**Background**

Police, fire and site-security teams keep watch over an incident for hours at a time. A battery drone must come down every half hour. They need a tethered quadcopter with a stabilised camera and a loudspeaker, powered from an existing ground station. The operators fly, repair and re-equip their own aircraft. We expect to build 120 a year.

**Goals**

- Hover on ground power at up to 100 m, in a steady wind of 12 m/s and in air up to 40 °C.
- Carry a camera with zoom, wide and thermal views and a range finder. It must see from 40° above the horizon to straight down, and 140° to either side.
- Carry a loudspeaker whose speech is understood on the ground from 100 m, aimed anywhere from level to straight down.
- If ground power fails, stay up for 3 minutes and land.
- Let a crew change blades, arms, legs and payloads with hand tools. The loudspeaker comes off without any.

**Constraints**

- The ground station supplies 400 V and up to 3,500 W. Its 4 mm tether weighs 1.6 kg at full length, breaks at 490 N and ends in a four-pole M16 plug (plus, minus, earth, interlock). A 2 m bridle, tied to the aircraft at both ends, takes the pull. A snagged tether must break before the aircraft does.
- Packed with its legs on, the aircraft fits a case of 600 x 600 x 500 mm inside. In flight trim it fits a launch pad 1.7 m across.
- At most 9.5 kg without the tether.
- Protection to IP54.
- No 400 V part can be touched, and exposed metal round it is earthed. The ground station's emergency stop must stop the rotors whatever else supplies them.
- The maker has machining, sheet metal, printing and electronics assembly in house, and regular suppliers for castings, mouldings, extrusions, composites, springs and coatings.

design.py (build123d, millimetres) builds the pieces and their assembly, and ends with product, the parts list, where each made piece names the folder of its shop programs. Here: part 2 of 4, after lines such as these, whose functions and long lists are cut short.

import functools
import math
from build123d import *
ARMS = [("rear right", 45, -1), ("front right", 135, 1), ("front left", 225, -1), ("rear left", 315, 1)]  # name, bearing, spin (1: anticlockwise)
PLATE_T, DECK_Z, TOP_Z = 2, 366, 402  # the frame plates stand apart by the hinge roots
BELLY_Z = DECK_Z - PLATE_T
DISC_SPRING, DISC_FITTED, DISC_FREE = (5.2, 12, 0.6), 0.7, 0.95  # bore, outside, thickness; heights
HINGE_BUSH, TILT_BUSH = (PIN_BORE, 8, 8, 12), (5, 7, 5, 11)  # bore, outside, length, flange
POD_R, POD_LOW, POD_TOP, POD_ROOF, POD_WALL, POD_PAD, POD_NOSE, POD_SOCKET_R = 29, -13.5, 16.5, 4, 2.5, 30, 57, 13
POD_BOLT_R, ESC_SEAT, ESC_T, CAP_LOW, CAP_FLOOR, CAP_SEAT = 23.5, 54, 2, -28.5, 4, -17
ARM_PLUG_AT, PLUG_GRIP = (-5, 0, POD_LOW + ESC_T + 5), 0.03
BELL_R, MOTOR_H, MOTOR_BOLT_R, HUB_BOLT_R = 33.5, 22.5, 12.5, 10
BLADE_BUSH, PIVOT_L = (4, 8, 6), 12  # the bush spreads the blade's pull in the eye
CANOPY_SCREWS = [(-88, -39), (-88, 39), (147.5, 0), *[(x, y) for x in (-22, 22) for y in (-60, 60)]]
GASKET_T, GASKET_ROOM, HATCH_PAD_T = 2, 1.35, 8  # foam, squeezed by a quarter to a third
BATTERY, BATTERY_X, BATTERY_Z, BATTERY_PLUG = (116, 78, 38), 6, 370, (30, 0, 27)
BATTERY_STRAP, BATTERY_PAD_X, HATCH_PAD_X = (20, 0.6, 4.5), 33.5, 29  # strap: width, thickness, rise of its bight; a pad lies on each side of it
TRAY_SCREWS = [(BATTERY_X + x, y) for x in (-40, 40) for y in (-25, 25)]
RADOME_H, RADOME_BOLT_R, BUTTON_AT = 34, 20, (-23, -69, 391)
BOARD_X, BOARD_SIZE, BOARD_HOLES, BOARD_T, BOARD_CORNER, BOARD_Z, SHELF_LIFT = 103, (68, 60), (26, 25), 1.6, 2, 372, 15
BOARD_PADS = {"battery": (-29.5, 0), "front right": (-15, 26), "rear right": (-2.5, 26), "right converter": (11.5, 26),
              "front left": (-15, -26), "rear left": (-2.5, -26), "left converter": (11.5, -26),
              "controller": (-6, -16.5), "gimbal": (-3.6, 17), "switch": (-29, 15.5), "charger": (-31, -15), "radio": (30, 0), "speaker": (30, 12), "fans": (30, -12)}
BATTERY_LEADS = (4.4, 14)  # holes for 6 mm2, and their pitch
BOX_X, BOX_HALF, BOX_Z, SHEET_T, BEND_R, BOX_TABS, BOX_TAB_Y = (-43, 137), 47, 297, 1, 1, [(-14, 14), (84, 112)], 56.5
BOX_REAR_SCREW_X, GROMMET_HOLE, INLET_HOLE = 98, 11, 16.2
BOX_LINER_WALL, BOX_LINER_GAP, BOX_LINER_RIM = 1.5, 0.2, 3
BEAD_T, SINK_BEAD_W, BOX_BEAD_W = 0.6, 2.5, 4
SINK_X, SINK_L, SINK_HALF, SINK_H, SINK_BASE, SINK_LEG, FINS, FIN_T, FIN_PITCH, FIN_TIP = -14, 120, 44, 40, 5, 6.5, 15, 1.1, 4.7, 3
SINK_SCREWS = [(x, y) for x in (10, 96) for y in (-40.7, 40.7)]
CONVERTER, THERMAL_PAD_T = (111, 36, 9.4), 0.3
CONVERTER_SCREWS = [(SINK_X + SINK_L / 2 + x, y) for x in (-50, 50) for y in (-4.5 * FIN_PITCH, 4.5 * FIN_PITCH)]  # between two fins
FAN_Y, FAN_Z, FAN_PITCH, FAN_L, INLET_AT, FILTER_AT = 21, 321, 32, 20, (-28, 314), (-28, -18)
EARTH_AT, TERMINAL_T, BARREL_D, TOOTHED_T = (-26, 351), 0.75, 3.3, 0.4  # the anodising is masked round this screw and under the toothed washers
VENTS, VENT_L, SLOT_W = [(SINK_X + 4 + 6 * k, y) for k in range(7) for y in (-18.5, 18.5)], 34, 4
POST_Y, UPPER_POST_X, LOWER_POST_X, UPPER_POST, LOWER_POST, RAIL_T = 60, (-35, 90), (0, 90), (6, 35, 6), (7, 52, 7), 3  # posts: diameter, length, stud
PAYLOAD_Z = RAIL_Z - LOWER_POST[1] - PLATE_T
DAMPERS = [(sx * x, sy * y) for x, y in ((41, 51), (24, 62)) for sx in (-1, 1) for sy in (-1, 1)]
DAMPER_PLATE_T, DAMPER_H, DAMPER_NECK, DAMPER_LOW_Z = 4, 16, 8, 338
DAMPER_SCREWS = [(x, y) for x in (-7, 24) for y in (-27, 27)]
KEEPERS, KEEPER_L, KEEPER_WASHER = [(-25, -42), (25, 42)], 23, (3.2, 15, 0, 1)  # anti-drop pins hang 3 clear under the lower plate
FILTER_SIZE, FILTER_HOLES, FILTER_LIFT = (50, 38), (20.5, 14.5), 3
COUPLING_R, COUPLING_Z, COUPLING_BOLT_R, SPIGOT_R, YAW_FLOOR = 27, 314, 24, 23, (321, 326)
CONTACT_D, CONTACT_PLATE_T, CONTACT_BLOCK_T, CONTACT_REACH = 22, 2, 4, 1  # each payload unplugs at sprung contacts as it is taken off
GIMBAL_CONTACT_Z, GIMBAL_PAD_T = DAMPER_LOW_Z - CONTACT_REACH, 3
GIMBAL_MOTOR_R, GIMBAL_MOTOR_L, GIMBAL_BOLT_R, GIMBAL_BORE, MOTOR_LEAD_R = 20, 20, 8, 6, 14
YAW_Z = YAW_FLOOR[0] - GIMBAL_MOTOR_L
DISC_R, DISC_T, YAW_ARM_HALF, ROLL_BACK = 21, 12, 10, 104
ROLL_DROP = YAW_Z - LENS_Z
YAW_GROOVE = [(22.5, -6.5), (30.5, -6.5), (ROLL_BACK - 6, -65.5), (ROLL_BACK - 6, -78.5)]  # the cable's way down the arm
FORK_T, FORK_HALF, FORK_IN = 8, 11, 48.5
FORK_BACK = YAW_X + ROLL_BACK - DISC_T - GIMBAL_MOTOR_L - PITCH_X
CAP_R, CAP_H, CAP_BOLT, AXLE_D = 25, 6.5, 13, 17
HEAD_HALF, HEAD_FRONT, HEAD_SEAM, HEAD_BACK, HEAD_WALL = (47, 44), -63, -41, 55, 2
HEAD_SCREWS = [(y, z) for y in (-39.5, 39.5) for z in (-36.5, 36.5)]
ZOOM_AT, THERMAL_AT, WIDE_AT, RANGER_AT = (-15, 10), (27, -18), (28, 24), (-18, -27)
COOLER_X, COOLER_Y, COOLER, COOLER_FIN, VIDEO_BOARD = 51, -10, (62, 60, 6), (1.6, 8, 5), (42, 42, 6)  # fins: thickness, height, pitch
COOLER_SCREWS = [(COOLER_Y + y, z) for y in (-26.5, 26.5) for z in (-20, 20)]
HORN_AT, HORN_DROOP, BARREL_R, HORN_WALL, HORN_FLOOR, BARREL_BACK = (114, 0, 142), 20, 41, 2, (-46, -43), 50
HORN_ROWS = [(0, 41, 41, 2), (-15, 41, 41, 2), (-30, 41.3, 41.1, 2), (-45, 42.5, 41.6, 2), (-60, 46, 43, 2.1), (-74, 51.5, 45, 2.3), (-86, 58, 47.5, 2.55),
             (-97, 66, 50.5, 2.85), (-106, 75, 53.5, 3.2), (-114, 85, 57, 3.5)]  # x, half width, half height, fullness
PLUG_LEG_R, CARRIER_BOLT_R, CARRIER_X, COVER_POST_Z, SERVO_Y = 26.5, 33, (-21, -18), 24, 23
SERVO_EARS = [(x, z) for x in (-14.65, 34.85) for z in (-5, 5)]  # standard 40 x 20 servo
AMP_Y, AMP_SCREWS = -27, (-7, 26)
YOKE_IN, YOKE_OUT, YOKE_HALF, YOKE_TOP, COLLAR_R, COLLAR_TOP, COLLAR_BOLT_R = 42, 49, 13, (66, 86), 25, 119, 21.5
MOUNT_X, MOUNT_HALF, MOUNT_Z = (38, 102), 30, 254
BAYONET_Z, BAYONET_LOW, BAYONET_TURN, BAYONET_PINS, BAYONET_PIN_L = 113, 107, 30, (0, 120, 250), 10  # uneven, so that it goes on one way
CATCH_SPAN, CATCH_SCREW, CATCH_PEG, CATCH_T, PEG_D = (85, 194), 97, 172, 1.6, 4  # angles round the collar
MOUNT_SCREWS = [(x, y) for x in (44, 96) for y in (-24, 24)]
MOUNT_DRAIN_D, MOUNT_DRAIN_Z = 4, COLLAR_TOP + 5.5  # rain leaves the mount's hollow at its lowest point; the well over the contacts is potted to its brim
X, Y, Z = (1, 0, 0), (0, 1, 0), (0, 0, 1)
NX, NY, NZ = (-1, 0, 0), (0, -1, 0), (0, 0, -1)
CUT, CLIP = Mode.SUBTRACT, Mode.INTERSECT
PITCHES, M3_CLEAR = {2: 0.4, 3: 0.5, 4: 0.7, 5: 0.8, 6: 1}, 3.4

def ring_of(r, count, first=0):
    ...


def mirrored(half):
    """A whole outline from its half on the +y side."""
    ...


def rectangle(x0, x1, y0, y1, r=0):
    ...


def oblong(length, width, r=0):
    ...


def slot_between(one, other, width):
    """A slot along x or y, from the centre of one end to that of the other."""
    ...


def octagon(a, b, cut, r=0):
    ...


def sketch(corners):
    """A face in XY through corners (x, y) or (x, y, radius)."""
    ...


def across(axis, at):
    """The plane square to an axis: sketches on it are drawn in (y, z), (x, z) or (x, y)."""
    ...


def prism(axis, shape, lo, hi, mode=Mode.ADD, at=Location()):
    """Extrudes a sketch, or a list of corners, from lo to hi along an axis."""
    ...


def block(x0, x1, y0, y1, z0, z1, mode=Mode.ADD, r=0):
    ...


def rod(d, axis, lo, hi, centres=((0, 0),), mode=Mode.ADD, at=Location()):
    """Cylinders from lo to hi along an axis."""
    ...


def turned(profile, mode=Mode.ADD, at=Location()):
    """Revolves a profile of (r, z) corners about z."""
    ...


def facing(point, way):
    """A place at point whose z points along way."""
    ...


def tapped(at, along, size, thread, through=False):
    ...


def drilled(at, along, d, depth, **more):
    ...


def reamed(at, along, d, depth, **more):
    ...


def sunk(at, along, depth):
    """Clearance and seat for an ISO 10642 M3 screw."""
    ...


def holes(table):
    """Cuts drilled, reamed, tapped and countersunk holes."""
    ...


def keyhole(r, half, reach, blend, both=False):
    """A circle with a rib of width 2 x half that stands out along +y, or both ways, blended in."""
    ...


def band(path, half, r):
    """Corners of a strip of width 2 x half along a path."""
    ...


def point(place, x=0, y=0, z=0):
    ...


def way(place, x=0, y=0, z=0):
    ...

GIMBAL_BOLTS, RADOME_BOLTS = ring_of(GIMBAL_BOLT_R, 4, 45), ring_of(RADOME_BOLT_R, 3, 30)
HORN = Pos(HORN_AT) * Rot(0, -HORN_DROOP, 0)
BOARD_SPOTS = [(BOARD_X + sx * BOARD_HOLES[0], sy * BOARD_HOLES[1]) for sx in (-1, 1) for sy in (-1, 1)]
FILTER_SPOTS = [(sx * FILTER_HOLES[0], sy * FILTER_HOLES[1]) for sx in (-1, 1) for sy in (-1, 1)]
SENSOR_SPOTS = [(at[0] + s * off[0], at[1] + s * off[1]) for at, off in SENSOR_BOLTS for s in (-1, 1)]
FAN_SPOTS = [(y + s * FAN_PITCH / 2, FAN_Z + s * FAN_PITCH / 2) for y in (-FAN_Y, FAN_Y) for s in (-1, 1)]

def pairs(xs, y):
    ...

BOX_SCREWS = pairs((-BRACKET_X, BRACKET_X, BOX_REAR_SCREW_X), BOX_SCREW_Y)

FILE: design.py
def make_radome():
    with BuildPart() as dome:
        turned([(22.5, 0), (26.2, 0), (26.2, 1.5), (25.2, 3), (24, RADOME_H - 1.5, 2.5), (0, RADOME_H), (0, RADOME_H - 1.6), (22.4, RADOME_H - 3, 1.5)])
        rod(6.4, "z", 0, 10.5, RADOME_BOLTS)
        rod(1.75, "z", 0, 8.5, RADOME_BOLTS, CUT)
        block(-26, -23.4, -1.5, 1.5, RADOME_H - 9, RADOME_H, CUT)  # the notch points ahead
    return dome.part


def channel(lo, hi, z0, z1):
    """Section of a bent U of sheet, by its outside sizes."""
    t, r = SHEET_T, BEND_R
    return [(lo, z1), (lo, z0, r + t), (hi, z0, r + t), (hi, z1), (hi - t, z1), (hi - t, z0 + t, r), (lo + t, z0 + t, r), (lo + t, z1)]


TRAY_X, TRAY_HALF, TRAY_H = (BATTERY_X - BATTERY[0] / 2 - 2, BATTERY_X + BATTERY[0] / 2 + 2), BATTERY[1] / 2 + 2, 14
CORNER = SHEET_T + BEND_R


def make_battery_tray():
    with BuildPart() as tray:
        prism("x", channel(-TRAY_HALF, TRAY_HALF, 0, TRAY_H), TRAY_X[0] + CORNER, TRAY_X[1] - CORNER)
        prism("y", channel(*TRAY_X, 0, TRAY_H), CORNER - TRAY_HALF, TRAY_HALF - CORNER)
        rod(M3_CLEAR, "z", 0, SHEET_T, TRAY_SCREWS, CUT)
    return tray.part


def pad(length, width, thick, spots=()):
    with BuildPart() as piece:
        block(-length / 2, length / 2, -width / 2, width / 2, 0, thick, r=3)
        if spots:
            rod(8, "z", 0, thick, spots, CUT)
    return piece.part


def make_battery_pad():
    return pad(43, 72, 3, [(x - BATTERY_X - BATTERY_PAD_X, y) for x, y in TRAY_SCREWS if x > BATTERY_X])


def make_hatch_pad():  # soft foam, 10 kPa; the two hold the battery down with 40 N
    return pad(34, 68, HATCH_PAD_T)


def make_controller_pad():
    return pad(46, 36, 3)


def make_box_bumper():
    return pad(26, 88, 3)


def make_radio_shelf():
    with BuildPart() as shelf:
        block(-BOARD_HOLES[0] - 4.5, BOARD_HOLES[0] + 4.5, -BOARD_HOLES[1] - 4.5, BOARD_HOLES[1] + 4.5, 0, SHEET_T, r=4)
        rod(M3_CLEAR, "z", 0, SHEET_T, [(x - BOARD_X, y) for x, y in BOARD_SPOTS], CUT)
    return shelf.part


def bare_board(size, spots):
    with BuildPart() as board:
        block(-size[0] / 2, size[0] / 2, -size[1] / 2, size[1] / 2, 0, BOARD_T, r=BOARD_CORNER)
        rod(3.2, "z", 0, BOARD_T, spots, CUT)
    return board.part


def make_power_board():
    with BuildPart() as board:
        add(bare_board(BOARD_SIZE, [(x - BOARD_X, y) for x, y in BOARD_SPOTS]))
        for names, d, (dx, dy) in ((["left converter", "right converter"], 3, (3.6, 0)), (["battery"], BATTERY_LEADS[0], (0, BATTERY_LEADS[1] / 2)), ([name for name, _, _ in ARMS], 2.15, (3, 0))):  # for the heavy leads
            rod(d, "z", 0, BOARD_T, [(BOARD_PADS[name][0] + s * dx, BOARD_PADS[name][1] + s * dy) for name in names for s in (-1, 1)], CUT)
    return board.part


def make_filter_board():
    return bare_board(FILTER_SIZE, FILTER_SPOTS)


# ---------------------------------------------------------------- belly box and payload cage
WALL_TOP = BELLY_Z - CORNER
FILTER_SCREWS = [(FILTER_AT[0], FILTER_AT[1] + s * 17) for s in (-1, 1)]
FAN_LEADS = pairs([BOX_X[1] - FAN_L - 6], 10)
GRILLE = [(y + u, FAN_Z, 2 * math.sqrt(18 ** 2 - u ** 2) - 2) for y in (-FAN_Y, FAN_Y) for u in (-12, -6, 0, 6, 12)]  # y, z, length of the fans' slots


def make_belly_box():
    x0, x1, half, t, r = *BOX_X, BOX_HALF, SHEET_T, BEND_R
    with BuildPart() as box:
        prism("x", channel(-half, half, BOX_Z, WALL_TOP), x0 + CORNER, x1 - CORNER)
        prism("y", channel(x0, x1, BOX_Z, WALL_TOP), CORNER - half, half - CORNER)
        for side in (-1, 1):
            for lo, hi in BOX_TABS:
                tab = [(half - t, WALL_TOP - 1, 0), (half - t, BELLY_Z, r + t), (BOX_TAB_Y, BELLY_Z, 0), (BOX_TAB_Y, BELLY_Z - t, 0), (half, BELLY_Z - t, r), (half, WALL_TOP - 1, 0)]
                prism("x", [(side * y, z, radius) for y, z, radius in tab], lo, hi)
        rod(M3_CLEAR, "z", BELLY_Z - t, BELLY_Z, BOX_SCREWS, CUT)
        rod(M3_CLEAR, "z", BOX_Z, BOX_Z + t, SINK_SCREWS + FILTER_SCREWS, CUT)
        rod(M3_CLEAR, "x", x1 - t, x1, FAN_SPOTS, CUT)
        rod(INLET_HOLE, "y", half - t, half, [INLET_AT], CUT)
        rod(M3_CLEAR, "y", half - t, half, [EARTH_AT], CUT)
        for x, y in VENTS:  # air inlet
            block(x - SLOT_W / 2, x + SLOT_W / 2, y - VENT_L / 2, y + VENT_L / 2, BOX_Z, BOX_Z + t, CUT, r=SLOT_W / 2)
        for y, z, length in GRILLE:
            prism("x", rectangle(y - SLOT_W / 2, y + SLOT_W / 2, z - length / 2, z + length / 2, SLOT_W / 2), x1 - t, x1, CUT)
    return box.part


def liner_plan(inset):
    edge = SHEET_T + BOX_LINER_GAP + inset
    return rectangle(BOX_X[0] + edge, BOX_X[1] - edge, edge - BOX_HALF, BOX_HALF - edge, 1)


def liner_body(inset, top):
    """Deep ahead of the heat sink, then lying on it, then stepping over the fans."""
    floor, front, back = BOX_Z + SHEET_T + inset, SINK_X - BOX_LINER_GAP - inset, SINK_X + SINK_L - inset
    steps = [(BOX_X[0], floor), (front, floor), (front, floor + SINK_H), (back, floor + SINK_H), (back, FAN_Z + 20.3 + inset), (BOX_X[1], FAN_Z + 20.3 + inset), (BOX_X[1], top), (BOX_X[0], top)]
    with BuildPart() as body:
        prism("z", liner_plan(inset), floor, top)
        if not inset:
            chamfer(body.edges().group_by(Axis.Z)[0], 0.8)  # clears the box's bends
        prism("y", steps, -BOX_HALF, BOX_HALF, CLIP)
    return body.part


def make_box_liner():
    top, floor, wall = BELLY_Z - GASKET_ROOM, BOX_Z + SHEET_T, BOX_LINER_WALL
    outside, room = liner_body(0, top), liner_body(wall, top - 2)
    with BuildPart() as liner:
        add(outside)
        add(room, mode=CUT)
        prism("z", liner_plan(BOX_LINER_RIM), top - 2, top, CUT)
        for wider, deep in ((0, wall), (SINK_BEAD_W, BEAD_T)):  # the converters lie on the sink
            prism("z", oblong(CONVERTER[0] + 1.6 + 2 * wider, 80 + 2 * wider, 2 + wider), floor + SINK_H, floor + SINK_H + deep, CUT, at=Pos(SINK_X + SINK_L / 2, 0, 0))
        for wider, deep in ((0, 2 * wall), (BOX_BEAD_W, BEAD_T)):  # filter, socket and earth screw bear on the box's metal
            half = 11.4 + wider
            prism("z", oblong(21 + 2 * wider, 43 + 2 * wider, 3 + wider), floor, floor + deep, CUT, at=Pos(FILTER_AT))
            prism("y", rectangle(INLET_AT[0] - half, INLET_AT[0] + half, INLET_AT[1] - half, EARTH_AT[1] + 6 + wider, 6 + wider), BOX_HALF - SHEET_T - deep, BOX_HALF, CUT)
        rod(3, "z", FAN_Z + 20, FAN_Z + 23, FAN_LEADS, CUT)  # the fans' leads are sealed in here
    return liner.part


def make_box_gasket():
    with BuildPart() as gasket:
        prism("z", liner_plan(0), 0, GASKET_T)
        prism("z", liner_plan(BOX_LINER_RIM), 0, GASKET_T, CUT)
    return gasket.part


def sink_section():
    """Base on top, two legs that carry it and wall the air in, and the fins."""
    under, inner, points = SINK_H - SINK_BASE, SINK_HALF - SINK_LEG, []
    for k in range(FINS):
        y = (k - FINS // 2) * FIN_PITCH
        points += [(y - FIN_T / 2 - 0.2, under), (y - FIN_T / 2, FIN_TIP), (y + FIN_T / 2, FIN_TIP), (y + FIN_T / 2 + 0.2, under)]
    leg = [(inner, under), (inner, 0), (SINK_HALF, 0), (SINK_HALF, 10), (inner + 2, 13), (inner + 2, under), (SINK_HALF, under + 2), (SINK_HALF, SINK_H)]
    return points + leg + [(-y, z) for y, z in reversed(leg)]


SINK_HOLES = [*[tapped((x, y, 0), Z, 3, 6) for x, y in SINK_SCREWS], *[tapped((x, y, SINK_H), NZ, 3, SINK_BASE, True) for x, y in CONVERTER_SCREWS]]


def make_heat_sink():
    with BuildPart() as sink:
        prism("x", sink_section(), SINK_X, SINK_X + SINK_L)
        holes(SINK_HOLES)
    return sink.part


POST_THREAD, RELIEF = 7, (1.15, 1.2)  # depth of the tapped end; radius and width of the stud's relief


def post(d, length, stud):
    r, (g, w) = d / 2, RELIEF
    with BuildPart() as piece:
        turned([(0, 0), (r, 0), (r, length), (g, length), (g, length + w), (1.5, length + w), (1.5, length + stud - 0.4), (1.1, length + stud), (0, length + stud)])
        holes([tapped((0, 0, 0), Z, 3, POST_THREAD)])
    return piece.part


def make_upper_post():
    return post(*UPPER_POST)


def make_lower_post():
    return post(*LOWER_POST)


def make_rail():
    with BuildPart() as rail:
        block(UPPER_POST_X[0] - 6, 115, -5, 5, 0, RAIL_T, r=4)
        rod(M3_CLEAR, "z", 0, RAIL_T, [(x, 0) for x in sorted({*UPPER_POST_X, *LOWER_POST_X})], CUT)
        rod(4, "z", 0, RAIL_T, [(x, 0) for x, y in CANOPY_SCREWS if y == POST_Y], CUT)  # a driver passes to the canopy's screws
    return rail.part


def make_payload_plate():
    x0, x1 = LOWER_POST_X
    with BuildPart() as plate:
        prism("z", mirrored([(30, 22, 25), (x0 - 9, POST_Y - 0.5, 5), (x0 + 1, POST_Y + 8.5, 5), (42, 34, 20), (72, 34, 10), (x1 - 4, POST_Y + 7, 5), (x1 + 7.5, POST_Y + 4, 5), (104, 30, 30)]), 0, PLATE_T)
        rod(M3_CLEAR, "z", 0, PLATE_T, pairs(LOWER_POST_X, POST_Y) + MOUNT_SCREWS, CUT)
        rod(30, "z", 0, PLATE_T, [(68, 0)], CUT)
    return plate.part


# ---------------------------------------------------------------- gimbal
UPPER_DAMPER_HOLES = [tapped((x, y, DAMPER_PLATE_T), NZ, 3, DAMPER_PLATE_T, True) for x, y in DAMPER_SCREWS + KEEPERS]
LOWER_DAMPER_HOLES = [*[tapped((x, y, DAMPER_PLATE_T), NZ, 3, DAMPER_PLATE_T, True) for x, y in FILTER_SPOTS],
                      *[drilled((x, y, DAMPER_PLATE_T), NZ, M3_CLEAR, DAMPER_PLATE_T + 1) for x, y in ring_of(COUPLING_BOLT_R, 4)]]


def damper_plate(opening, windows, table):
    quarter = [(33, 18, 20), (37, 36, 12), (53.5, 53, 8), (20, 74.5, 8), (11, 46, 10), (6, 34, 5)]
    with BuildPart() as plate:
        prism("z", mirrored([*[(-x, y, r) for x, y, r in quarter], *reversed(quarter)]), 0, DAMPER_PLATE_T)
        rod(DAMPER_NECK, "z", 0, DAMPER_PLATE_T, DAMPERS, CUT)
        rod(11, "z", 0, DAMPER_PLATE_T, windows, CUT)
        rod(opening, "z", 0, DAMPER_PLATE_T, mode=CUT)
        holes(table)
    return plate.part


def make_upper_damper_plate():
    return damper_plate(46, [(x, -y) for x, y in KEEPERS], UPPER_DAMPER_HOLES)


def make_lower_damper_plate():
    return damper_plate(CONTACT_D + 0.2, mirrored(KEEPERS), LOWER_DAMPER_HOLES)


COUPLING_PIN_Z = sum(YAW_FLOOR) / 2
COUPLING_PINS = ring_of(1, 3, 180)
COUPLING_HOLES = [*[tapped((x, y, DAMPER_LOW_Z), NZ, 3, 7) for x, y in ring_of(COUPLING_BOLT_R, 4)],
                  *[sunk((x * COUPLING_R, y * COUPLING_R, COUPLING_PIN_Z), (-x, -y, 0), 5) for x, y in COUPLING_PINS]]
COUPLING_BORE_R = 21
HOUSING_HOLES = [*[drilled((x, y, YAW_FLOOR[1]), NZ, M3_CLEAR, 6) for x, y in [*GIMBAL_BOLTS, (0, MOTOR_LEAD_R)]],
                 *[tapped((x * SPIGOT_R, y * SPIGOT_R, COUPLING_PIN_Z), (-x, -y, 0), 3, 7) for x, y in COUPLING_PINS]]


COUPLING_OUT = [(COUPLING_R - 0.8, COUPLING_Z), (COUPLING_R, COUPLING_Z + 0.8), (COUPLING_R, DAMPER_LOW_Z)]
COUPLING_IN = [(SPIGOT_R + 0.5, COUPLING_Z), (SPIGOT_R, COUPLING_Z + 0.5), (SPIGOT_R, YAW_FLOOR[1] + 0.5), (COUPLING_BORE_R, YAW_FLOOR[1] + 0.5), (COUPLING_BORE_R, DAMPER_LOW_Z)]
HOUSING_LOW, SPIGOT_FIT = YAW_Z + 0.6, SPIGOT_R - 0.02
HOUSING_OUT = [(SPIGOT_FIT - 0.5, YAW_FLOOR[1]), (SPIGOT_FIT, YAW_FLOOR[1] - 0.5), (SPIGOT_FIT, COUPLING_Z), (COUPLING_R - 0.8, COUPLING_Z), (COUPLING_R, COUPLING_Z - 0.8),
               (COUPLING_R, HOUSING_LOW + 1.5), (COUPLING_R - 1.5, HOUSING_LOW)]
HOUSING_IN = [(24.5, HOUSING_LOW), (24.5, COUPLING_Z - 2.5), (21, COUPLING_Z - 2.5), (21, YAW_FLOOR[0]), (4, YAW_FLOOR[0]), (4, YAW_FLOOR[1])]


def make_gimbal_coupling():
    with BuildPart() as ring:
        turned(COUPLING_OUT + COUPLING_IN[::-1])
        holes(COUPLING_HOLES)
    return ring.part


def make_gimbal_pad():  # carries the gimbal's controller over the motor's screws
    with BuildPart() as piece:
        rod(40, "z", 0, GIMBAL_PAD_T)
        prism("z", keyhole(12, 3, MOTOR_LEAD_R + 3, 1), 0, GIMBAL_PAD_T, CUT)
    return piece.part


def make_yaw_housing():
    with BuildPart() as cup:
        turned(HOUSING_OUT + HOUSING_IN)
        holes(HOUSING_HOLES)
    return cup.part


YAW_ARM_HOLES = [*[sunk((x, y, -DISC_T), Z, DISC_T + 1) for x, y in GIMBAL_BOLTS], *[sunk((ROLL_BACK, y, z - ROLL_DROP), NX, DISC_T + 1) for y, z in GIMBAL_BOLTS]]
GROOVE_HALF, GROOVE_FLOOR, GROOVE_R, SLOT_DEPTH = 3, -3, 2.7, 8
YAW_SLOTS = [rectangle(-GROOVE_HALF, 29, -GROOVE_HALF, GROOVE_HALF, GROOVE_R), rectangle(-GROOVE_HALF, GROOVE_HALF, -ROLL_DROP - GROOVE_HALF, -73, GROOVE_R)]  # from each motor's bore to the groove
ARM_PANEL, PANEL_DEPTH = band([(34, -10.5), (ROLL_BACK - 10, -62.5)], GROOVE_HALF, GROOVE_R), 1.5


def make_yaw_arm():
    """Its origin is the middle of the yaw motor's face."""
    front = ROLL_BACK - DISC_T
    with BuildPart() as arm:
        prism("y", [(0, 0), (34, 0, 4), (ROLL_BACK, -61, 6), (ROLL_BACK, -ROLL_DROP), (front, -ROLL_DROP), (front, -69.5, 5.5), (26.5, -DISC_T, 5.5), (0, -DISC_T)], -YAW_ARM_HALF, YAW_ARM_HALF)
        prism("z", keyhole(DISC_R, YAW_ARM_HALF, 23.5, 3.2).rotate(Axis.Z, -90), -DISC_T, 0)
        prism("x", keyhole(DISC_R, YAW_ARM_HALF, 23.5, 3.2).moved(Pos(0, -ROLL_DROP)), front, ROLL_BACK)
        prism("y", band(YAW_GROOVE, GROOVE_HALF, GROOVE_R), GROOVE_FLOOR, DISC_R, CUT)
        prism("y", ARM_PANEL, -YAW_ARM_HALF, PANEL_DEPTH - YAW_ARM_HALF, CUT)
        prism("z", YAW_SLOTS[0], -SLOT_DEPTH, 0, CUT)
        prism("x", YAW_SLOTS[1], front, front + SLOT_DEPTH, CUT)
        holes(YAW_ARM_HOLES)
    return arm.part


def make_arm_cover():  # closes the cable groove
    with BuildPart() as cover:
        prism("y", band([(22.7, -6.5), *YAW_GROOVE[1:3], (ROLL_BACK - 6, -78.3)], GROOVE_HALF - 0.15, GROOVE_R), YAW_ARM_HALF - 2, YAW_ARM_HALF)
    return cover.part


FORK_OUT, FORK_WAY, GROOVE_X, GROOVE_Y = FORK_IN + FORK_T, 2.5, FORK_BACK - FORK_T / 2, FORK_IN + FORK_T / 2
FORK_GROOVE = [(GROOVE_X - 2, -2, 1.8), (GROOVE_X + 2, -2, 1.8), (GROOVE_X + 2, GROOVE_Y + 2, 10), (-2, GROOVE_Y + 2, 1.8), (-2, GROOVE_Y - 2, 1.8),
               (GROOVE_X - 2, GROOVE_Y - 2, 6)]  # the wires' way to the pitch motor
FORK_HOLES = [*[sunk((FORK_BACK - FORK_T, y, z), X, FORK_T + 1) for y, z in GIMBAL_BOLTS], *[sunk((x, FORK_OUT, z), NY, FORK_T + 1) for x, z in GIMBAL_BOLTS],
              drilled((FORK_BACK, 0, 0), NX, GIMBAL_BORE, FORK_T + 1), drilled((0, FORK_OUT, 0), NY, GIMBAL_BORE, FORK_T + 1), reamed((0, -FORK_OUT, 0), Y, AXLE_D, FORK_T + 1),
              drilled((GROOVE_X, 0, -FORK_HALF), Z, 4, FORK_HALF), drilled((0, GROOVE_Y, -FORK_HALF), Z, 4, FORK_HALF),
              *[tapped((x, side * FORK_OUT, 0), (0, -side, 0), 3, FORK_T, True) for x in (-CAP_BOLT, CAP_BOLT) for side in (-1, 1)]]


def make_roll_fork():
    """Its origin is where the roll and pitch axes cross."""
    with BuildPart() as fork:
        prism("z", mirrored([(FORK_BACK - FORK_T, FORK_IN, 6), (-17, FORK_IN, 0), (-17, FORK_OUT, 0), (FORK_BACK, FORK_OUT, 12)]), -FORK_HALF, FORK_HALF)
        prism("z", FORK_GROOVE, -FORK_HALF, FORK_WAY - FORK_HALF, CUT)
        holes(FORK_HOLES)
    return fork.part


def make_cable_elbow():  # leads the wires from a motor's hollow shaft round to the fork's groove
    with BuildPart() as elbow:
        rod(GIMBAL_BORE - 0.2, "z", 0, FORK_T)
        with Locations(Location((FORK_T / 2, 0, 0), (90, 0, 0))):
            Torus(FORK_T / 2, 1.6, mode=CUT)
    return elbow.part


AXLE_FLOAT = 0.6  # the axle slides in the fork, so that the motor alone places the head
AXLE_SHOULDER, AXLE_BORE, AXLE_SEAT = FORK_OUT - AXLE_FLOAT - HEAD_HALF[0], 11, 15.01
AXLE_OUT = [(7.1, AXLE_SHOULDER + 5), (AXLE_SEAT / 2, AXLE_SHOULDER + 4.6), (AXLE_SEAT / 2, AXLE_SHOULDER), (AXLE_D / 2 - 0.42, AXLE_SHOULDER), (AXLE_D / 2 - 0.02, AXLE_SHOULDER - 0.4), (AXLE_D / 2 - 0.02, 0)]


def make_pitch_axle():  # m5 seat for a 6802 bearing
    with BuildPart() as axle:
        turned([*AXLE_OUT, (AXLE_BORE / 2, 0), (AXLE_BORE / 2, AXLE_OUT[0][1])])
    return axle.part


def make_pitch_cap():
    """z = 0 lies on the fork's outer face."""
    skirt = HEAD_HALF[0] + 0.8 - FORK_OUT
    with BuildPart() as cap:
        turned([(23, skirt), (CAP_R, skirt), (CAP_R, 1.5, 2), (20, CAP_H), (18.2, CAP_H), (18.2, CAP_H - 1), (0, CAP_H - 1), (0, 0), (23, 0)])
        block(0, 30, -FORK_HALF - 0.3, FORK_HALF + 0.3, skirt, 0, CUT)
        rod(12, "z", 0, 3.5, mode=CUT)
        rod(M3_CLEAR, "z", 0, CAP_H, [(-CAP_BOLT, 0), (CAP_BOLT, 0)], CUT)
        rod(6.4, "z", 3, CAP_H, [(-CAP_BOLT, 0), (CAP_BOLT, 0)], CUT)
    return cap.part


def disc(d, thick):
    with BuildPart() as piece:
        rod(d, "z", 0, thick)
    return piece.part


def make_cap_cover():
    return disc(36, 1)


PITCH_SEAT, MOTOR_PILOT = (24.03, 5), (2 * GIMBAL_MOTOR_R + 0.04, 4)  # diameter and depth; they are bored in line


def head_body(rows):
    """Rows of x, inset in y, inset in z, corner bevel."""
    return Solid.make_loft([sketch(octagon(HEAD_HALF[0] - dy, HEAD_HALF[1] - dz, cut, 3)).outer_wire().moved(across("x", x).location) for x, dy, dz, cut in rows], ruled=True)

def make_head_shell():
    wall, side, floor = HEAD_WALL, HEAD_HALF[0], FORK_IN - GIMBAL_MOTOR_L
    with BuildPart() as shell:
        add(head_body([(HEAD_SEAM + GASKET_ROOM, 0, 0, 5), (HEAD_BACK - 10, 0, 0, 5), (HEAD_BACK, 2, 9, 5)]))
        add(head_body([(HEAD_SEAM, wall, wall, 4), (HEAD_BACK - 10.8, wall, wall, 4), (HEAD_BACK - wall, 3.7, 9.9, 4)]), mode=CUT)
        for y, z in HEAD_SCREWS:  # corner bosses
            sy, sz = math.copysign(1, y), math.copysign(1, z)
            prism("x", [(y + sy * u, z + sz * v, r) for u, v, r in ((-4, -4, 3.5), (6.5, -4, 0), (6.5, 2, 0), (2, 6.5, 0), (-4, 6.5, 0))], HEAD_SEAM + PLATE_T, HEAD_SEAM + 12)
        rod(4, "x", HEAD_SEAM, HEAD_SEAM + 10, HEAD_SCREWS, CUT)
        rod(2 * GIMBAL_MOTOR_R + 6, "y", floor - 3, side - 1)  # well for the pitch motor
        rod(2 * GIMBAL_MOTOR_R + 2, "y", floor + MOTOR_PILOT[1], side, mode=CUT)
        rod(MOTOR_PILOT[0], "y", floor, side, mode=CUT)
        rod(M3_CLEAR, "y", floor - 3, floor, GIMBAL_BOLTS, CUT)
        rod(GIMBAL_BORE + 1, "y", floor - 3, floor, mode=CUT)
        rod(4, "y", floor - 3, floor, [(MOTOR_LEAD_R, 0)], CUT)
        rod(31, "y", 1 - side, 7 - side)  # seat for a 6802 bearing
        rod(PITCH_SEAT[0], "y", -side, PITCH_SEAT[1] - side, mode=CUT)
        rod(21.5, "y", -side, 7 - side, mode=CUT)
        prism("x", oblong(COOLER[0] + 4, COOLER[1] + 4, 2), COOLER_X - wall, HEAD_BACK - 1, at=Pos(0, COOLER_Y, 0))  # seat of the cooler
        rod(6, "x", COOLER_X - 9, COOLER_X, COOLER_SCREWS)
        prism("x", oblong(COOLER[0] + 0.6, COOLER[1] + 0.6), COOLER_X, HEAD_BACK, CUT, at=Pos(0, COOLER_Y, 0))
        prism("x", oblong(VIDEO_BOARD[0] + 2, VIDEO_BOARD[1] + 2, 3), COOLER_X - wall, COOLER_X, CUT, at=Pos(0, COOLER_Y, 0))
        rod(2.3, "x", COOLER_X - 8, COOLER_X, COOLER_SCREWS, CUT)
    return shell.part


def make_head_gasket():  # drawn flat: x and y are the head's y and z
    with BuildPart() as gasket:
        prism("z", octagon(*HEAD_HALF, 5, 3), 0, GASKET_T)
        prism("z", octagon(HEAD_HALF[0] - HEAD_WALL, HEAD_HALF[1] - HEAD_WALL, 4, 3), 0, GASKET_T, CUT)
    return gasket.part


def cooler_section():
    (width, _, base), (t, high, pitch) = COOLER, COOLER_FIN
    root = COOLER_X + base
    fins = [(x, COOLER_Y + k * pitch + y) for k in range(-4, 5) for x, y in ((root, -t / 2), (root + high, -t / 2), (root + high, t / 2), (root, t / 2))]
    return [(COOLER_X, COOLER_Y - width / 2), (root, COOLER_Y - width / 2), *fins, (root, COOLER_Y + width / 2), (COOLER_X, COOLER_Y + width / 2)]


COOLER_HOLES = [drilled((COOLER_X, y, z), X, M3_CLEAR, COOLER[2] + 1) for y, z in COOLER_SCREWS]


def make_head_cooler():
    with BuildPart() as cooler:
        prism("z", cooler_section(), -COOLER[1] / 2, COOLER[1] / 2)
        holes(COOLER_HOLES)
    return cooler.part


WINDOW_SEATS = {"zoom": HEAD_FRONT + 4.5, "thermal": HEAD_FRONT + 3.5, "wide": HEAD_FRONT + 7, "ranger": HEAD_FRONT + 3.5}
BEZEL_SCREW_X = HEAD_SEAM - 10


def make_bezel():
    front, seats, (ry, rz) = HEAD_FRONT, WINDOW_SEATS, RANGER_AT
    skin = [(front, 3.5, 3.5, 9), (front + 6, 0, 0, 8), (front + 13, 0, 0, 5), (HEAD_SEAM, 0, 0, 5)]
    with BuildPart() as bezel:
        add(head_body(skin))
        with BuildPart(mode=CUT):
            add(head_body([(front + 2.5, 4.5, 4.5, 9), (front + 7, 2, 2, 7.5), (front + 14, 2, 2, 4), (HEAD_SEAM, 2, 2, 4)]))
            prism("x", rectangle(10.5, 50, 1, 50), front, front + 9, CUT)
            rod(50, "x", front, seats["zoom"] + 2, [ZOOM_AT], CUT)
            rod(31, "x", front, seats["thermal"] + 2, [THERMAL_AT], CUT)
            prism("x", rectangle(ry - 18, ry + 18, rz - 10, rz + 10), front, seats["ranger"] + 2, CUT)
            rod(9.6, "x", front, HEAD_SEAM, HEAD_SCREWS, CUT)
        prism("y", [(front - 1, 3), (front + 2, 5), (front + 4, 14), (front + 4, 50), (front - 1, 50)], 12.5, 50, CUT)  # the wide camera's corner is set back
        prism("x", [(ry + 18, rz + 9.5, 1), (ry - 21, rz + 9.5, 1), (ry - 21, rz - 3), (ry - 14, rz - 10), (ry + 18, rz - 10, 1)], front, front + 0.8, CUT)  # sunk frame round the range finder
        for at, along in (((front, 11.5, 0), X), ((front + 9, -HEAD_HALF[0], 0), Y), ((front + 9, HEAD_HALF[0], 0), NY), ((front + 9, 0, HEAD_HALF[1]), NZ)):  # dimples
            rod(2.5, "z", -1, 0.7, mode=CUT, at=facing(at, along))
        turned([(0, -1), (23.5, -1), (23.5, 0.8), (22, 0.8), (19.1, 2.5), (19.1, 4.5), (17.5, 4.5), (17.5, 9), (0, 9)], CUT, at=facing((front, *ZOOM_AT), X))
        for name, at, d in (("thermal", THERMAL_AT, 27), ("wide", WIDE_AT, 21)):
            rod(d + 0.2, "x", front, seats[name], [at], CUT)
            rod(d - 3, "x", front, front + 10, [at], CUT)
        prism("x", rectangle(ry - 15.1, ry + 15.1, rz - 7.1, rz + 7.1, 3), front, seats["ranger"], CUT)
        prism("x", rectangle(ry - 13.5, ry + 13.5, rz - 5.5, rz + 5.5, 2), front, front + 10, CUT)
        rod(M3_CLEAR, "x", front, HEAD_SEAM, HEAD_SCREWS, CUT)
        rod(6.2, "x", front, BEZEL_SCREW_X, HEAD_SCREWS, CUT)
    return bezel.part


def make_sensor_carrier():  # drawn flat: x and y are the head's y and z
    ry, rz = RANGER_AT
    with BuildPart() as plate:
        prism("z", octagon(HEAD_HALF[0] - HEAD_WALL - 0.3, HEAD_HALF[1] - HEAD_WALL - 0.3, 4, 3), 0, PLATE_T)
        for d, spots in ((34.6, [ZOOM_AT]), (22.6, [THERMAL_AT]), (12.6, [WIDE_AT]), (10.6, [(ry - 6.5, rz), (ry + 6.5, rz)]), (M3_CLEAR, HEAD_SCREWS), (2.4, SENSOR_SPOTS)):
            rod(d, "z", 0, PLATE_T, spots, CUT)
    return plate.part


# ---------------------------------------------------------------- loudspeaker
COLLAR_BOLTS = ring_of(COLLAR_BOLT_R, 3, 0)
COLLAR_BORE_R, COLLAR_GROOVES, COLLAR_GROOVE_R = 18, [(z, z + 1) for z in (89, 93, 104)], COLLAR_R - 0.6
FLUTE_W, FLUTE_Z = 1.5, (96, 102)
COLLAR_FLUTES = [(x, round(math.sqrt(COLLAR_R ** 2 - x ** 2) - 0.8, 1)) for x in range(-14, 0, 3)]  # a finger grip on each side: place and floor of each flute
SPEAKER_CONTACT_Z = BAYONET_LOW - CONTACT_REACH


def on_collar(angle, r=COLLAR_R):
    """A place at the height of the bayonet's pins, whose z points at the collar's axis."""
    return Rot(0, 0, angle) * facing((r, 0, BAYONET_Z), NX)


def into_collar(angle):
    return point(on_collar(angle)), way(on_collar(angle), *Z)


COLLAR_HOLES = [*[tapped((x, y, YOKE_TOP[1]), Z, 3, 7) for x, y in COLLAR_BOLTS], *[reamed(*into_collar(angle), 2.98, 8) for angle in BAYONET_PINS],
                tapped(*into_collar(CATCH_SCREW), 3, 7.5, True), drilled(*into_collar(CATCH_PEG), PEG_D + 0.3, 8)]


def make_speaker_mount():
    spigot, floor, seat = COLLAR_BORE_R - 0.15, COLLAR_R - BAYONET_PIN_L - 0.4, CONTACT_D / 2 + 0.15
    with BuildPart() as mount:
        block(*MOUNT_X, -MOUNT_HALF, MOUNT_HALF, MOUNT_Z, PAYLOAD_Z, r=7)
        chamfer(mount.edges().group_by(Axis.Z)[0], 2)
        rod(2 * COLLAR_R + 4, "z", COLLAR_TOP, COLLAR_TOP + 16, at=HORN)
        block(0, 150, -40, 40, PAYLOAD_Z, PAYLOAD_Z + 20, CUT)
        rod(2 * COLLAR_R + 0.6, "z", COLLAR_TOP - 20, COLLAR_TOP, mode=CUT, at=HORN)
        rod(2 * COLLAR_R - 0.8, "z", COLLAR_TOP + 4, COLLAR_TOP + 50, mode=CUT, at=HORN)
        turned([(0, BAYONET_LOW), (spigot - 1, BAYONET_LOW), (spigot, BAYONET_LOW + 1), (spigot, COLLAR_TOP), (0, COLLAR_TOP)], at=HORN)
        turned([(0, BAYONET_LOW), (seat, BAYONET_LOW), (seat, BAYONET_LOW + CONTACT_BLOCK_T), (9, BAYONET_LOW + CONTACT_BLOCK_T), (9, COLLAR_TOP + 4), (0, COLLAR_TOP + 4)], CUT, at=HORN)
        slot = Solid.revolve(sketch(rectangle(floor, spigot + 1, BAYONET_Z - 1.5, BAYONET_Z + 2)).moved(Plane.XZ.location), BAYONET_TURN + 6, Axis.Z)
        for angle in BAYONET_PINS:
            entry = HORN * Rot(0, 0, angle - BAYONET_TURN)
            add(slot.moved(entry), mode=CUT)
            prism("x", [(-2.6, BAYONET_LOW), (2.6, BAYONET_LOW), (2, BAYONET_Z - 2.3), (6, BAYONET_Z - 1.4), (2, BAYONET_Z + 1.9), (-2, BAYONET_Z + 1.9)], floor, spigot + 1, CUT, at=entry)  # a ramp draws the pin up
        rod(PEG_D + 0.3, "z", -1, 2.5, mode=CUT, at=HORN * on_collar(CATCH_PEG, spigot))
        rod(4, "z", PAYLOAD_Z - 6, PAYLOAD_Z, MOUNT_SCREWS, CUT)
        rod(MOUNT_DRAIN_D, "x", -COLLAR_R - 3, 3 - COLLAR_R, [(0, MOUNT_DRAIN_Z)], CUT, at=HORN)
        for side in (-1, 1):  # grip grooves
            for x in range(52, 90, 9):
                block(x, x + 2, *sorted((side * (MOUNT_HALF - 0.8), side * (MOUNT_HALF + 1))), MOUNT_Z, PAYLOAD_Z - 6, CUT)
    return mount.part


def make_speaker_coupling():
    with BuildPart() as ring:
        rod(2 * COLLAR_R, "z", YOKE_TOP[1], COLLAR_TOP)
        rod(2 * COLLAR_BORE_R, "z", YOKE_TOP[1], COLLAR_TOP, mode=CUT)
        for span in COLLAR_GROOVES:
            turned(rectangle(COLLAR_GROOVE_R, COLLAR_R + 1, *span), CUT)
        for x, floor in COLLAR_FLUTES:
            for side in (-1, 1):
                prism("y", slot_between(*[(x, z) for z in FLUTE_Z], FLUTE_W), *sorted((side * floor, side * COLLAR_R)), CUT)
        holes(COLLAR_HOLES)
    return ring.part


def make_coupling_grip():
    """The catch: a curved leaf, screwed on at its far end. Lifting its lip by 2 frees the bayonet."""
    (first, last), r = CATCH_SPAN, COLLAR_R + CATCH_T
    leaf = lambda inner, outer, start, end: Solid.revolve(sketch(rectangle(inner, outer, 105.5, COLLAR_TOP - 0.5)).moved(Plane.XZ.location), end - start, Axis.Z).rotate(Axis.Z, start)
    with BuildPart() as catch:
        add([leaf(COLLAR_R, r, first, last - 6), leaf(COLLAR_R + 0.7, r + 0.7, last - 10, last)])
        rod(7, "z", -0.4, 1, at=on_collar(CATCH_SCREW, r))
        rod(M3_CLEAR, "z", -1, 3, mode=CUT, at=on_collar(CATCH_SCREW, r))
        turned([(0, -1), (PEG_D / 2, -1), (PEG_D / 2, 8.4), (PEG_D / 2 - 0.5, 8.9), (0, 8.9)], at=on_collar(CATCH_PEG))
    return catch.part


YOKE_HOLES = [reamed((0, -YOKE_OUT, 0), Y, TILT_BUSH[0] + 0.03, YOKE_OUT - YOKE_IN + 1)]


def make_yoke():
    low, top = YOKE_TOP
    with BuildPart() as yoke:
        half = [(YOKE_IN, -YOKE_HALF, 0), (YOKE_OUT, -YOKE_HALF, 0), (YOKE_OUT, 54, 12), (33, top - 5, 8)]
        inner = [(29, low, 6), (YOKE_IN, 49, 8)]
        prism("x", [*half, *[(-y, z, r) for y, z, r in reversed(half)], *[(-y, z, r) for y, z, r in reversed(inner)], *inner], -YOKE_HALF, YOKE_HALF)
        prism("y", [(-YOKE_HALF, -YOKE_HALF, YOKE_HALF), (YOKE_HALF, -YOKE_HALF, YOKE_HALF), (YOKE_HALF, top), (-YOKE_HALF, top)], -60, 60, CLIP)
        turned([(0, low), (COLLAR_R - 0.5, low), (COLLAR_R + 1, low + 2), (COLLAR_R + 1, top - 5), (COLLAR_R, top - 4), (COLLAR_R, top), (0, top)])
        rod(32, "z", low + 3, top, mode=CUT)
        turned(rectangle(CONTACT_D / 2 - 2.5, CONTACT_D / 2, low + 2, SPEAKER_CONTACT_Z - CONTACT_PLATE_T))  # carries the contact plate
        rod(6, "x", 5, 30, [(0, low + 7)], CUT)  # the lead leaves at the back
        rod(M3_CLEAR, "z", low, top, COLLAR_BOLTS, CUT)
        rod(6.2, "z", low, top - 6, COLLAR_BOLTS, CUT)
        holes(YOKE_HOLES)
        rod(4, "z", -YOKE_HALF, 5 - YOKE_HALF, [(0, -(YOKE_IN + YOKE_OUT) / 2)], CUT)  # a set screw holds the pin
        rod(3.2, "z", -YOKE_HALF, 0, [(0, -(YOKE_IN + YOKE_OUT) / 2)], CUT)
        holes([sunk((x, YOKE_OUT, z), NY, 8) for x, z in ring_of(7, 4, 45)])
    return yoke.part


def flare(rows):
    """A smooth loft through rounded sections."""
    wires = []
    for x, a, b, n in rows:
        points = [Vector(x, a * u / math.hypot(u, v) * r, b * v / math.hypot(u, v) * r) for u, v in ring_of(1, 32, 270) for r in [(abs(u) ** n + abs(v) ** n) ** (-1 / n)]]
        wires.append(Wire([Edge.make_spline(points, periodic=True, parameters=list(range(33)))]))
    return Solid.make_loft(wires)


def barrel_holes():
    """The servo's disc and the idler's boss pass the barrel at its seam."""
    rod(22, "y", 30, 50, mode=CUT)
    rod(17, "y", -50, -30, mode=CUT)


ALONG_X = Rot(0, 90, 0)
PLUG_LEGS, CARRIER_BOLTS = ring_of(PLUG_LEG_R, 3, 90), ring_of(CARRIER_BOLT_R, 4, 45)


@functools.cache
def make_horn():
    front, back = HORN_FLOOR
    inside = [(x, a - HORN_WALL * (1 + (x / 135) ** 4), b - HORN_WALL, n) for x, a, b, n in HORN_ROWS[2:]]
    with BuildPart() as horn:
        add(flare(HORN_ROWS))
        with BuildPart(mode=CUT):
            add(flare(inside + [(-117, 86, 56.3, 3.6)]))
            block(front, 0, -60, 60, -60, 60, CUT)
        rod(2 * (BARREL_R - HORN_WALL), "x", back, 0, mode=CUT)
        turned([(0, front), (10, front), (15, -100), (0, -100)], at=ALONG_X)  # the sound runs up this tube, back inside the plug and out
        turned([(0, back), (8.1, back), (8.1, back - 2.2), (7, back - 2.2), (13.4, -100), (0, -100)], CUT, at=ALONG_X)
        rod(8, "x", back, CARRIER_X[0], CARRIER_BOLTS)
        rod(2.3, "x", CARRIER_X[0] - 9, CARRIER_X[0], CARRIER_BOLTS, CUT)
        rod(3.2, "x", front, back, PLUG_LEGS, CUT)
        barrel_holes()
    return horn.part


def make_horn_plug():
    steps = [(25.6, -96), (26.2, -95.5), (26.8, -84), (27.4, -83.5), (27.8, -74), (28.4, -73.5), (28.8, -58)]
    with BuildPart() as plug:
        turned([(0, -114), (24.5, -114, 2.5), *steps, (27, -58), (23, -112, 4), (5, -112), (0, -105)], at=ALONG_X)
        rod(6.6, "x", -68, HORN_FLOOR[0], PLUG_LEGS)
        rod(2.3, "x", HORN_FLOOR[0] - 9, HORN_FLOOR[0], PLUG_LEGS, CUT)
    return plug.part


CARRIER_HOLES = [reamed((0, 1 - YOKE_IN, 0), Y, TILT_BUSH[1], YOKE_IN + AMP_Y)]  # the pin is pushed through it to take the horn off


def make_driver_pad():
    return disc(36, GASKET_T)


def make_horn_carrier():
    x0, x1 = CARRIER_X
    posts = [(0, -COVER_POST_Z), (0, COVER_POST_Z)]
    with BuildPart() as carrier:
        rod(2 * (BARREL_R - HORN_WALL) - 1, "x", x0, x1)
        block(x1, 40, SERVO_Y - 6, SERVO_Y, -15, 15)
        block(-10.4, 30.6, 0, SERVO_Y, -10.3, 10.3, CUT)
        block(-15.5, -10, 0, SERVO_Y, -2.2, 2.2, CUT)  # the servo's lead and its boot pass here
        rod(2.3, "y", SERVO_Y - 6, SERVO_Y, SERVO_EARS, CUT)
        block(x1, 32, AMP_Y - 8, AMP_Y, -8, 8)
        rod(16, "y", 1 - YOKE_IN, AMP_Y - 1)
        rod(2.3, "y", AMP_Y - 9, AMP_Y, [(x, 0) for x in AMP_SCREWS], CUT)
        holes(CARRIER_HOLES)
        rod(8, "x", x1, BARREL_BACK - HORN_WALL, posts)
        rod(2.3, "x", BARREL_BACK - 12, BARREL_BACK, posts, CUT)
        rod(3.2, "x", x0, x1, CARRIER_BOLTS, CUT)
        rod(8, "x", x0, x1, [(-10, 29)], CUT)  # the driver's leads
    return carrier.part


HORN_LEAD = (22, -20)


def make_horn_cover():
    r, t = BARREL_R, HORN_WALL
    with BuildPart() as cover:
        turned([(r - t, 0), (r, 0), (r, BARREL_BACK, 10), (0, BARREL_BACK), (0, BARREL_BACK - t), (r - t, BARREL_BACK - t, 10 - t)], at=ALONG_X)
        rod(3.2, "x", BARREL_BACK - t, BARREL_BACK, [(0, -COVER_POST_Z), (0, COVER_POST_Z)], CUT)
        rod(5, "y", 25, 45, [HORN_LEAD], CUT)
        barrel_holes()
    return cover.part


# ---------------------------------------------------------------- standard parts
def hexagon(af):
    return ring_of(af / math.sqrt(3), 6)


def screw(d, length, head, key, socket_from, socket_to):
    """head: its profile from the shank to the top."""
    tip = 0.12 * d
    with BuildPart() as piece:
        turned([(0, -length), (d / 2 - tip, -length), (d / 2, tip - length), *head, (0, head[-1][1])])
        prism("z", hexagon(key), socket_from, socket_to, CUT)
    return piece.part


def make_cap_screw(d, length):  # ISO 4762
    r = {2: 1.9, 3: 2.75}[d]
    return screw(d, length, [(d / 2, 0), (r, 0), (r, 0.9 * d), (r - 0.08 * d, d)], {2: 1.5, 3: 2.5}[d], 0.45 * d, d)


def make_button_screw(length):  # ISO 7380 M3
    return screw(3, length, [(1.5, 0), (2.85, 0), (2.85, 0.25), (2.6, 0.66), (1.3, 1.65)], 2, 0.66, 1.65)


def make_set_screw(length):  # ISO 4026 M3
    return screw(3, length, [(1.5, 0)], 1.5, -2, 0)


def make_countersunk_screw(length):  # ISO 10642 M3
    return screw(3, length, [(1.5, -1.86), (3.36, 0)], 2, -1.3, 0)


def make_tapping_screw(d, length):
    r, high = 0.95 * d, 0.83 * d
    with BuildPart() as piece:
        turned([(0, -length), (0.1 * d, -length), (d / 2, 0.8 * d - length), (d / 2, 0), (r, 0), (r, 0.58 * high), (0.65 * r, high), (0, high)])
        for turn in (0, 90):
            prism("z", rectangle(-0.45 * d, 0.45 * d, -0.1 * d, 0.1 * d), 0.46 * high, high, CUT, at=Rot(0, 0, turn))
    return piece.part


def make_shoulder_screw():  # shoulder 4, M3
    with BuildPart() as piece:
        turned([(0, -7), (1.2, -7), (1.5, -6.7), (1.5, -1.5), (1.1, -1.5), (1.1, 0), (2, 0), (2, PIVOT_L), (3.5, PIVOT_L), (3.5, PIVOT_L + 2.7), (3.2, PIVOT_L + 3), (0, PIVOT_L + 3)])
        prism("z", hexagon(2), PIVOT_L + 1.5, PIVOT_L + 3, CUT)
    return piece.part


def make_thumb_screw(length):  # M4, long collar
    with BuildPart() as piece:
        turned([(0, -length), (1.6, -length), (2, 0.4 - length), (2, 0), (4, 0), (4, 6), (5.2, 6), (5.2, 13), (4, 13), (4, 15), (5.8, 15), (5.8, 24), (4.8, 25), (0, 25)])
        rod(1.2, "z", 15, 25, ring_of(6, 12), CUT)
    return piece.part


def make_nut(d, af, high, collar=0):
    with BuildPart() as piece:
        prism("z", hexagon(af), 0, high)
        if collar:
            turned([(0, high), (0.47 * af, high), (0.4 * af, collar), (0, collar)])
        rod(d, "z", 0, max(high, collar), mode=CUT)
    return piece.part


def make_ring(bore, outside, lo, hi):
    with BuildPart() as piece:
        turned(rectangle(bore / 2, outside / 2, lo, hi))
    return piece.part


def make_disc_spring():  # DIN 2093, as fitted
    bore, outside, t = DISC_SPRING
    with BuildPart() as spring:
        turned([(bore / 2, DISC_FITTED - t), (outside / 2, 0), (outside / 2, t), (bore / 2, DISC_FITTED)])
    return spring.part


def make_dowel(d, length):  # ISO 2338
    with BuildPart() as pin:
        turned([(0, 0), (0.4 * d, 0), (d / 2, 0.1 * d), (d / 2, length - 0.1 * d), (0.4 * d, length), (0, length)])
    return pin.part


def make_bush(bore, outside, length, flange):  # as pressed in
    r, seat, end = bore / 2 + 0.02, outside / 2, 1 - length
    with BuildPart() as bush:
        turned([(r, end), (seat - 0.3, end), (seat, end + 0.5), (seat, 0), (flange / 2, 0), (flange / 2, 1), (r + 0.3, 1), (r, 0.7)])
    return bush.part


def make_standoff(length, stud=6):  # M3
    with BuildPart() as piece:
        prism("z", hexagon(5.5), 0, length)
        rod(3, "z", -stud, 0)
        rod(3, "z", length - 5, length, mode=CUT)
    return piece.part


def make_grommet(sheet, hole=GROMMET_HOLE):
    r = hole / 2
    with BuildPart() as grommet:
        turned([(r - 1.3, -1.4), (r + 1.5, -1.4, 0.7), (r + 1.5, 0), (r, 0), (r, sheet), (r + 1.5, sheet), (r + 1.5, sheet + 1.4, 0.7), (r - 1.3, sheet + 1.4)])
    return grommet.part


def make_damper():
    neck, t, h = DAMPER_NECK / 2, DAMPER_PLATE_T, DAMPER_H
    half = [(2, -t - 1.5), (4.6, -t - 1.5), (5.5, -t), (neck, -t), (neck, 0), (7, 0), (7, 1.5), (6.2, 2.2), (7.8, 5, 3)]
    with BuildPart() as ball:
        turned(half + [(p[0], h - p[1], *p[2:]) for p in reversed(half)] + [(2, h - 2), (5.5, h - 5), (5.5, 5), (2, 2)])
    return ball.part


# ---------------------------------------------------------------- bought drives
def make_motor_base():
    with BuildPart() as base:
        turned([(3.4, 0), (17, 0), (17, 4), (15, 5), (8, 5), (8, 16), (6.5, 16), (6.5, 11), (5.5, 11), (5.5, 6), (6.5, 6), (6.5, 1), (3.4, 1)])
        rod(3, "z", 0, 4.6, ring_of(MOTOR_BOLT_R, 4), CUT)
    return base.part


def stator(hub, tips, lo, hi, slots):
    with BuildPart() as stack:
        turned([(hub, lo), (0.7 * tips, lo), (0.7 * tips, lo - 1.2), (tips - 1.5, lo - 1.2), (tips - 1.5, lo), (tips, lo), (tips, hi), (tips - 1.5, hi), (tips - 1.5, hi + 1.2),
                (0.7 * tips, hi + 1.2), (0.7 * tips, hi), (hub, hi)])
        with Locations((0, 0, (lo + hi) / 2)), PolarLocations(0.87 * tips, slots):
            Box(0.3 * tips, 1, hi - lo + 4, mode=CUT)
    return stack.part


def make_motor_stator():  # 60 x 7, 24 slots
    return stator(8, 30, 7, 14, 24)


def make_motor_bell():
    with BuildPart() as bell:
        turned([(0, 1), (3, 1), (3, 16.6), (29, 16.6), (30.3, 16), (30.3, 4), (BELL_R - 0.5, 4), (BELL_R, 4.5), (BELL_R, 13), (BELL_R - 0.4, 13.3), (BELL_R, 13.6), (BELL_R, 16.5), (31, 19),
                (15, 19.2), (14, MOTOR_H), (2, MOTOR_H), (2, MOTOR_H + 3.5), (0, MOTOR_H + 3.5)])
        for turn in range(30, 390, 60):  # air windows
            prism("z", [(17, -5, 2), (27, -9, 2), (27, 9, 2), (17, 5, 2)], 16, 20, CUT, at=Rot(0, 0, turn))
        rod(3, "z", MOTOR_H - 5, MOTOR_H, ring_of(HUB_BOLT_R, 4, 45), CUT)
    return bell.part


def make_arm_plug(a=2.7):  # keyed by its cut corners; it passes the arm's liners
    with BuildPart() as plug:
        prism("z", [(-a, -4.5), (a, -4.5), (a, 3), (1.2, 4.5), (-1.2, 4.5), (-a, 3)], 0, 8.5)
    return plug.part


def make_speed_controller():  # its plate is the heat spreader
    with BuildPart() as esc:
        rod(ESC_SEAT - 0.4, "z", 0, ESC_T)
        block(-13, 16, -14, 14, ESC_T, ESC_T + 8, r=3)
        rod(M3_CLEAR, "z", 0, ESC_T, ring_of(POD_BOLT_R, 4, 45), CUT)
        rod(7, "z", 0, ESC_T, [(-19, 0)], CUT)
        add(make_arm_plug(2.7 - PLUG_GRIP).moved(Pos(ARM_PLUG_AT) * Pos(0, 0, -POD_LOW)), mode=CUT)
    return esc.part


def make_gimbal_motor_base():
    with BuildPart() as base:
        turned([(6, 0), (GIMBAL_MOTOR_R, 0), (GIMBAL_MOTOR_R, 7), (18.8, 7), (18.8, 3), (11, 3), (11, 14.5), (6, 14.5), (6, 11), (5, 11), (5, 4), (6, 4)])
        rod(3, "z", 0, 5.6, GIMBAL_BOLTS, CUT)
    return base.part


def make_gimbal_motor_stator():  # 35 x 6, 12 slots
    return stator(11, 17.5, 9, 15, 12)


def make_gimbal_motor_bell():
    top = GIMBAL_MOTOR_L
    with BuildPart() as bell:
        turned([(GIMBAL_BORE / 2, 0.5), (4, 0.5), (4, 15.4), (10.5, 15.4), (10.5, 17.5), (17.8, 17.5), (17.8, 7.4), (GIMBAL_MOTOR_R, 7.4), (GIMBAL_MOTOR_R, top - 0.8), (GIMBAL_MOTOR_R - 0.8, top), (GIMBAL_BORE / 2, top)])
        rod(3, "z", top - 4.6, top, GIMBAL_BOLTS, CUT)
    return bell.part


def make_servo_case():  # standard 40 x 20
    with BuildPart() as case:
        block(-30.3, 10.1, -10, 10, -26.7, 10, r=1)
        block(-37.35, 17.15, -9.5, 9.5, 0, 2.5, r=1)
        rod(13, "z", 10, 11.6)
        block(10, 13, -1.9, 1.9, -24, -20)  # the lead's boot
        rod(4.4, "z", 0, 2.5, [(-x, y) for x, y in SERVO_EARS], CUT)
        rod(6, "z", 5, 11.6, mode=CUT)
    return case.part


def make_servo_output():  # 25-tooth spline with its disc
    top = YOKE_IN - SERVO_Y
    with BuildPart() as output:
        turned([(0, 5.1), (2.95, 5.1), (2.95, 12), (4.5, 12), (4.5, top - 3.5), (10, top - 3.5), (10, top), (0, top)])
        rod(3, "z", top - 3.5, top, ring_of(7, 4, 45), CUT)
    return output.part


def make_fan_frame():  # 40 x 20
    with BuildPart() as frame:
        block(-20, 20, -20, 20, 0, FAN_L, r=3)
        rod(37.4, "z", 0, FAN_L, mode=CUT)
        rod(21, "z", 0, 2)
        for turn in (0, 120, 240):
            prism("z", rectangle(9, 19.3, -1.5, 1.5), 0, 2, at=Rot(0, 0, turn))
        rod(3, "z", 2, FAN_L - 2)
        rod(3.5, "z", 0, FAN_L, pairs((-FAN_PITCH / 2, FAN_PITCH / 2), FAN_PITCH / 2), CUT)
    return frame.part


def make_fan_rotor():
    with BuildPart() as rotor:
        rod(21, "z", 2.3, FAN_L - 0.5)
        for k in range(7):
            prism("x", [(-3.5, FAN_L - 10), (-2.5, FAN_L - 10), (3.5, FAN_L - 1), (2.5, FAN_L - 1)], 9.5, 17.8, at=Rot(0, 0, 360 / 7 * k))
        rod(3.06, "z", 2.3, FAN_L - 1.9, mode=CUT)
    return rotor.part


# ---------------------------------------------------------------- bought electrics and optics
def case(length, width, high, sockets=()):
    """A cased module on z = 0. sockets: x0, x1, y0, y1 of the openings in its sides."""
    with BuildPart() as piece:
        block(-length / 2, length / 2, -width / 2, width / 2, 0, high, r=3)
        chamfer(piece.edges().group_by(Axis.Z)[-1], 1)
        for opening in sockets:
            block(*opening, high / 2 - 2, high / 2 + 2, CUT)
    return piece.part


def make_flight_controller():
    return case(50, 38, 16, [(x, x + 10, *ys) for x in (-19, -5, 9) for ys in ((16, 20), (-20, -16))])


def make_receiver():
    return case(22, 40, 10, [(8, 12, 8, 16), (8, 12, -16, -8)])


def make_radio():
    return case(46, 38, 9, [(-24, -20, -14, -4), (-24, -20, 4, 14)])


def make_video_board():
    return case(*VIDEO_BOARD)


def make_battery_plug(b=4):  # keyed by its cut corners
    with BuildPart() as plug:
        prism("x", [(-8, -b), (5.5, -b), (8, -1.5), (8, 1.5), (5.5, b), (-8, b)], 0, 14)
    return plug.part
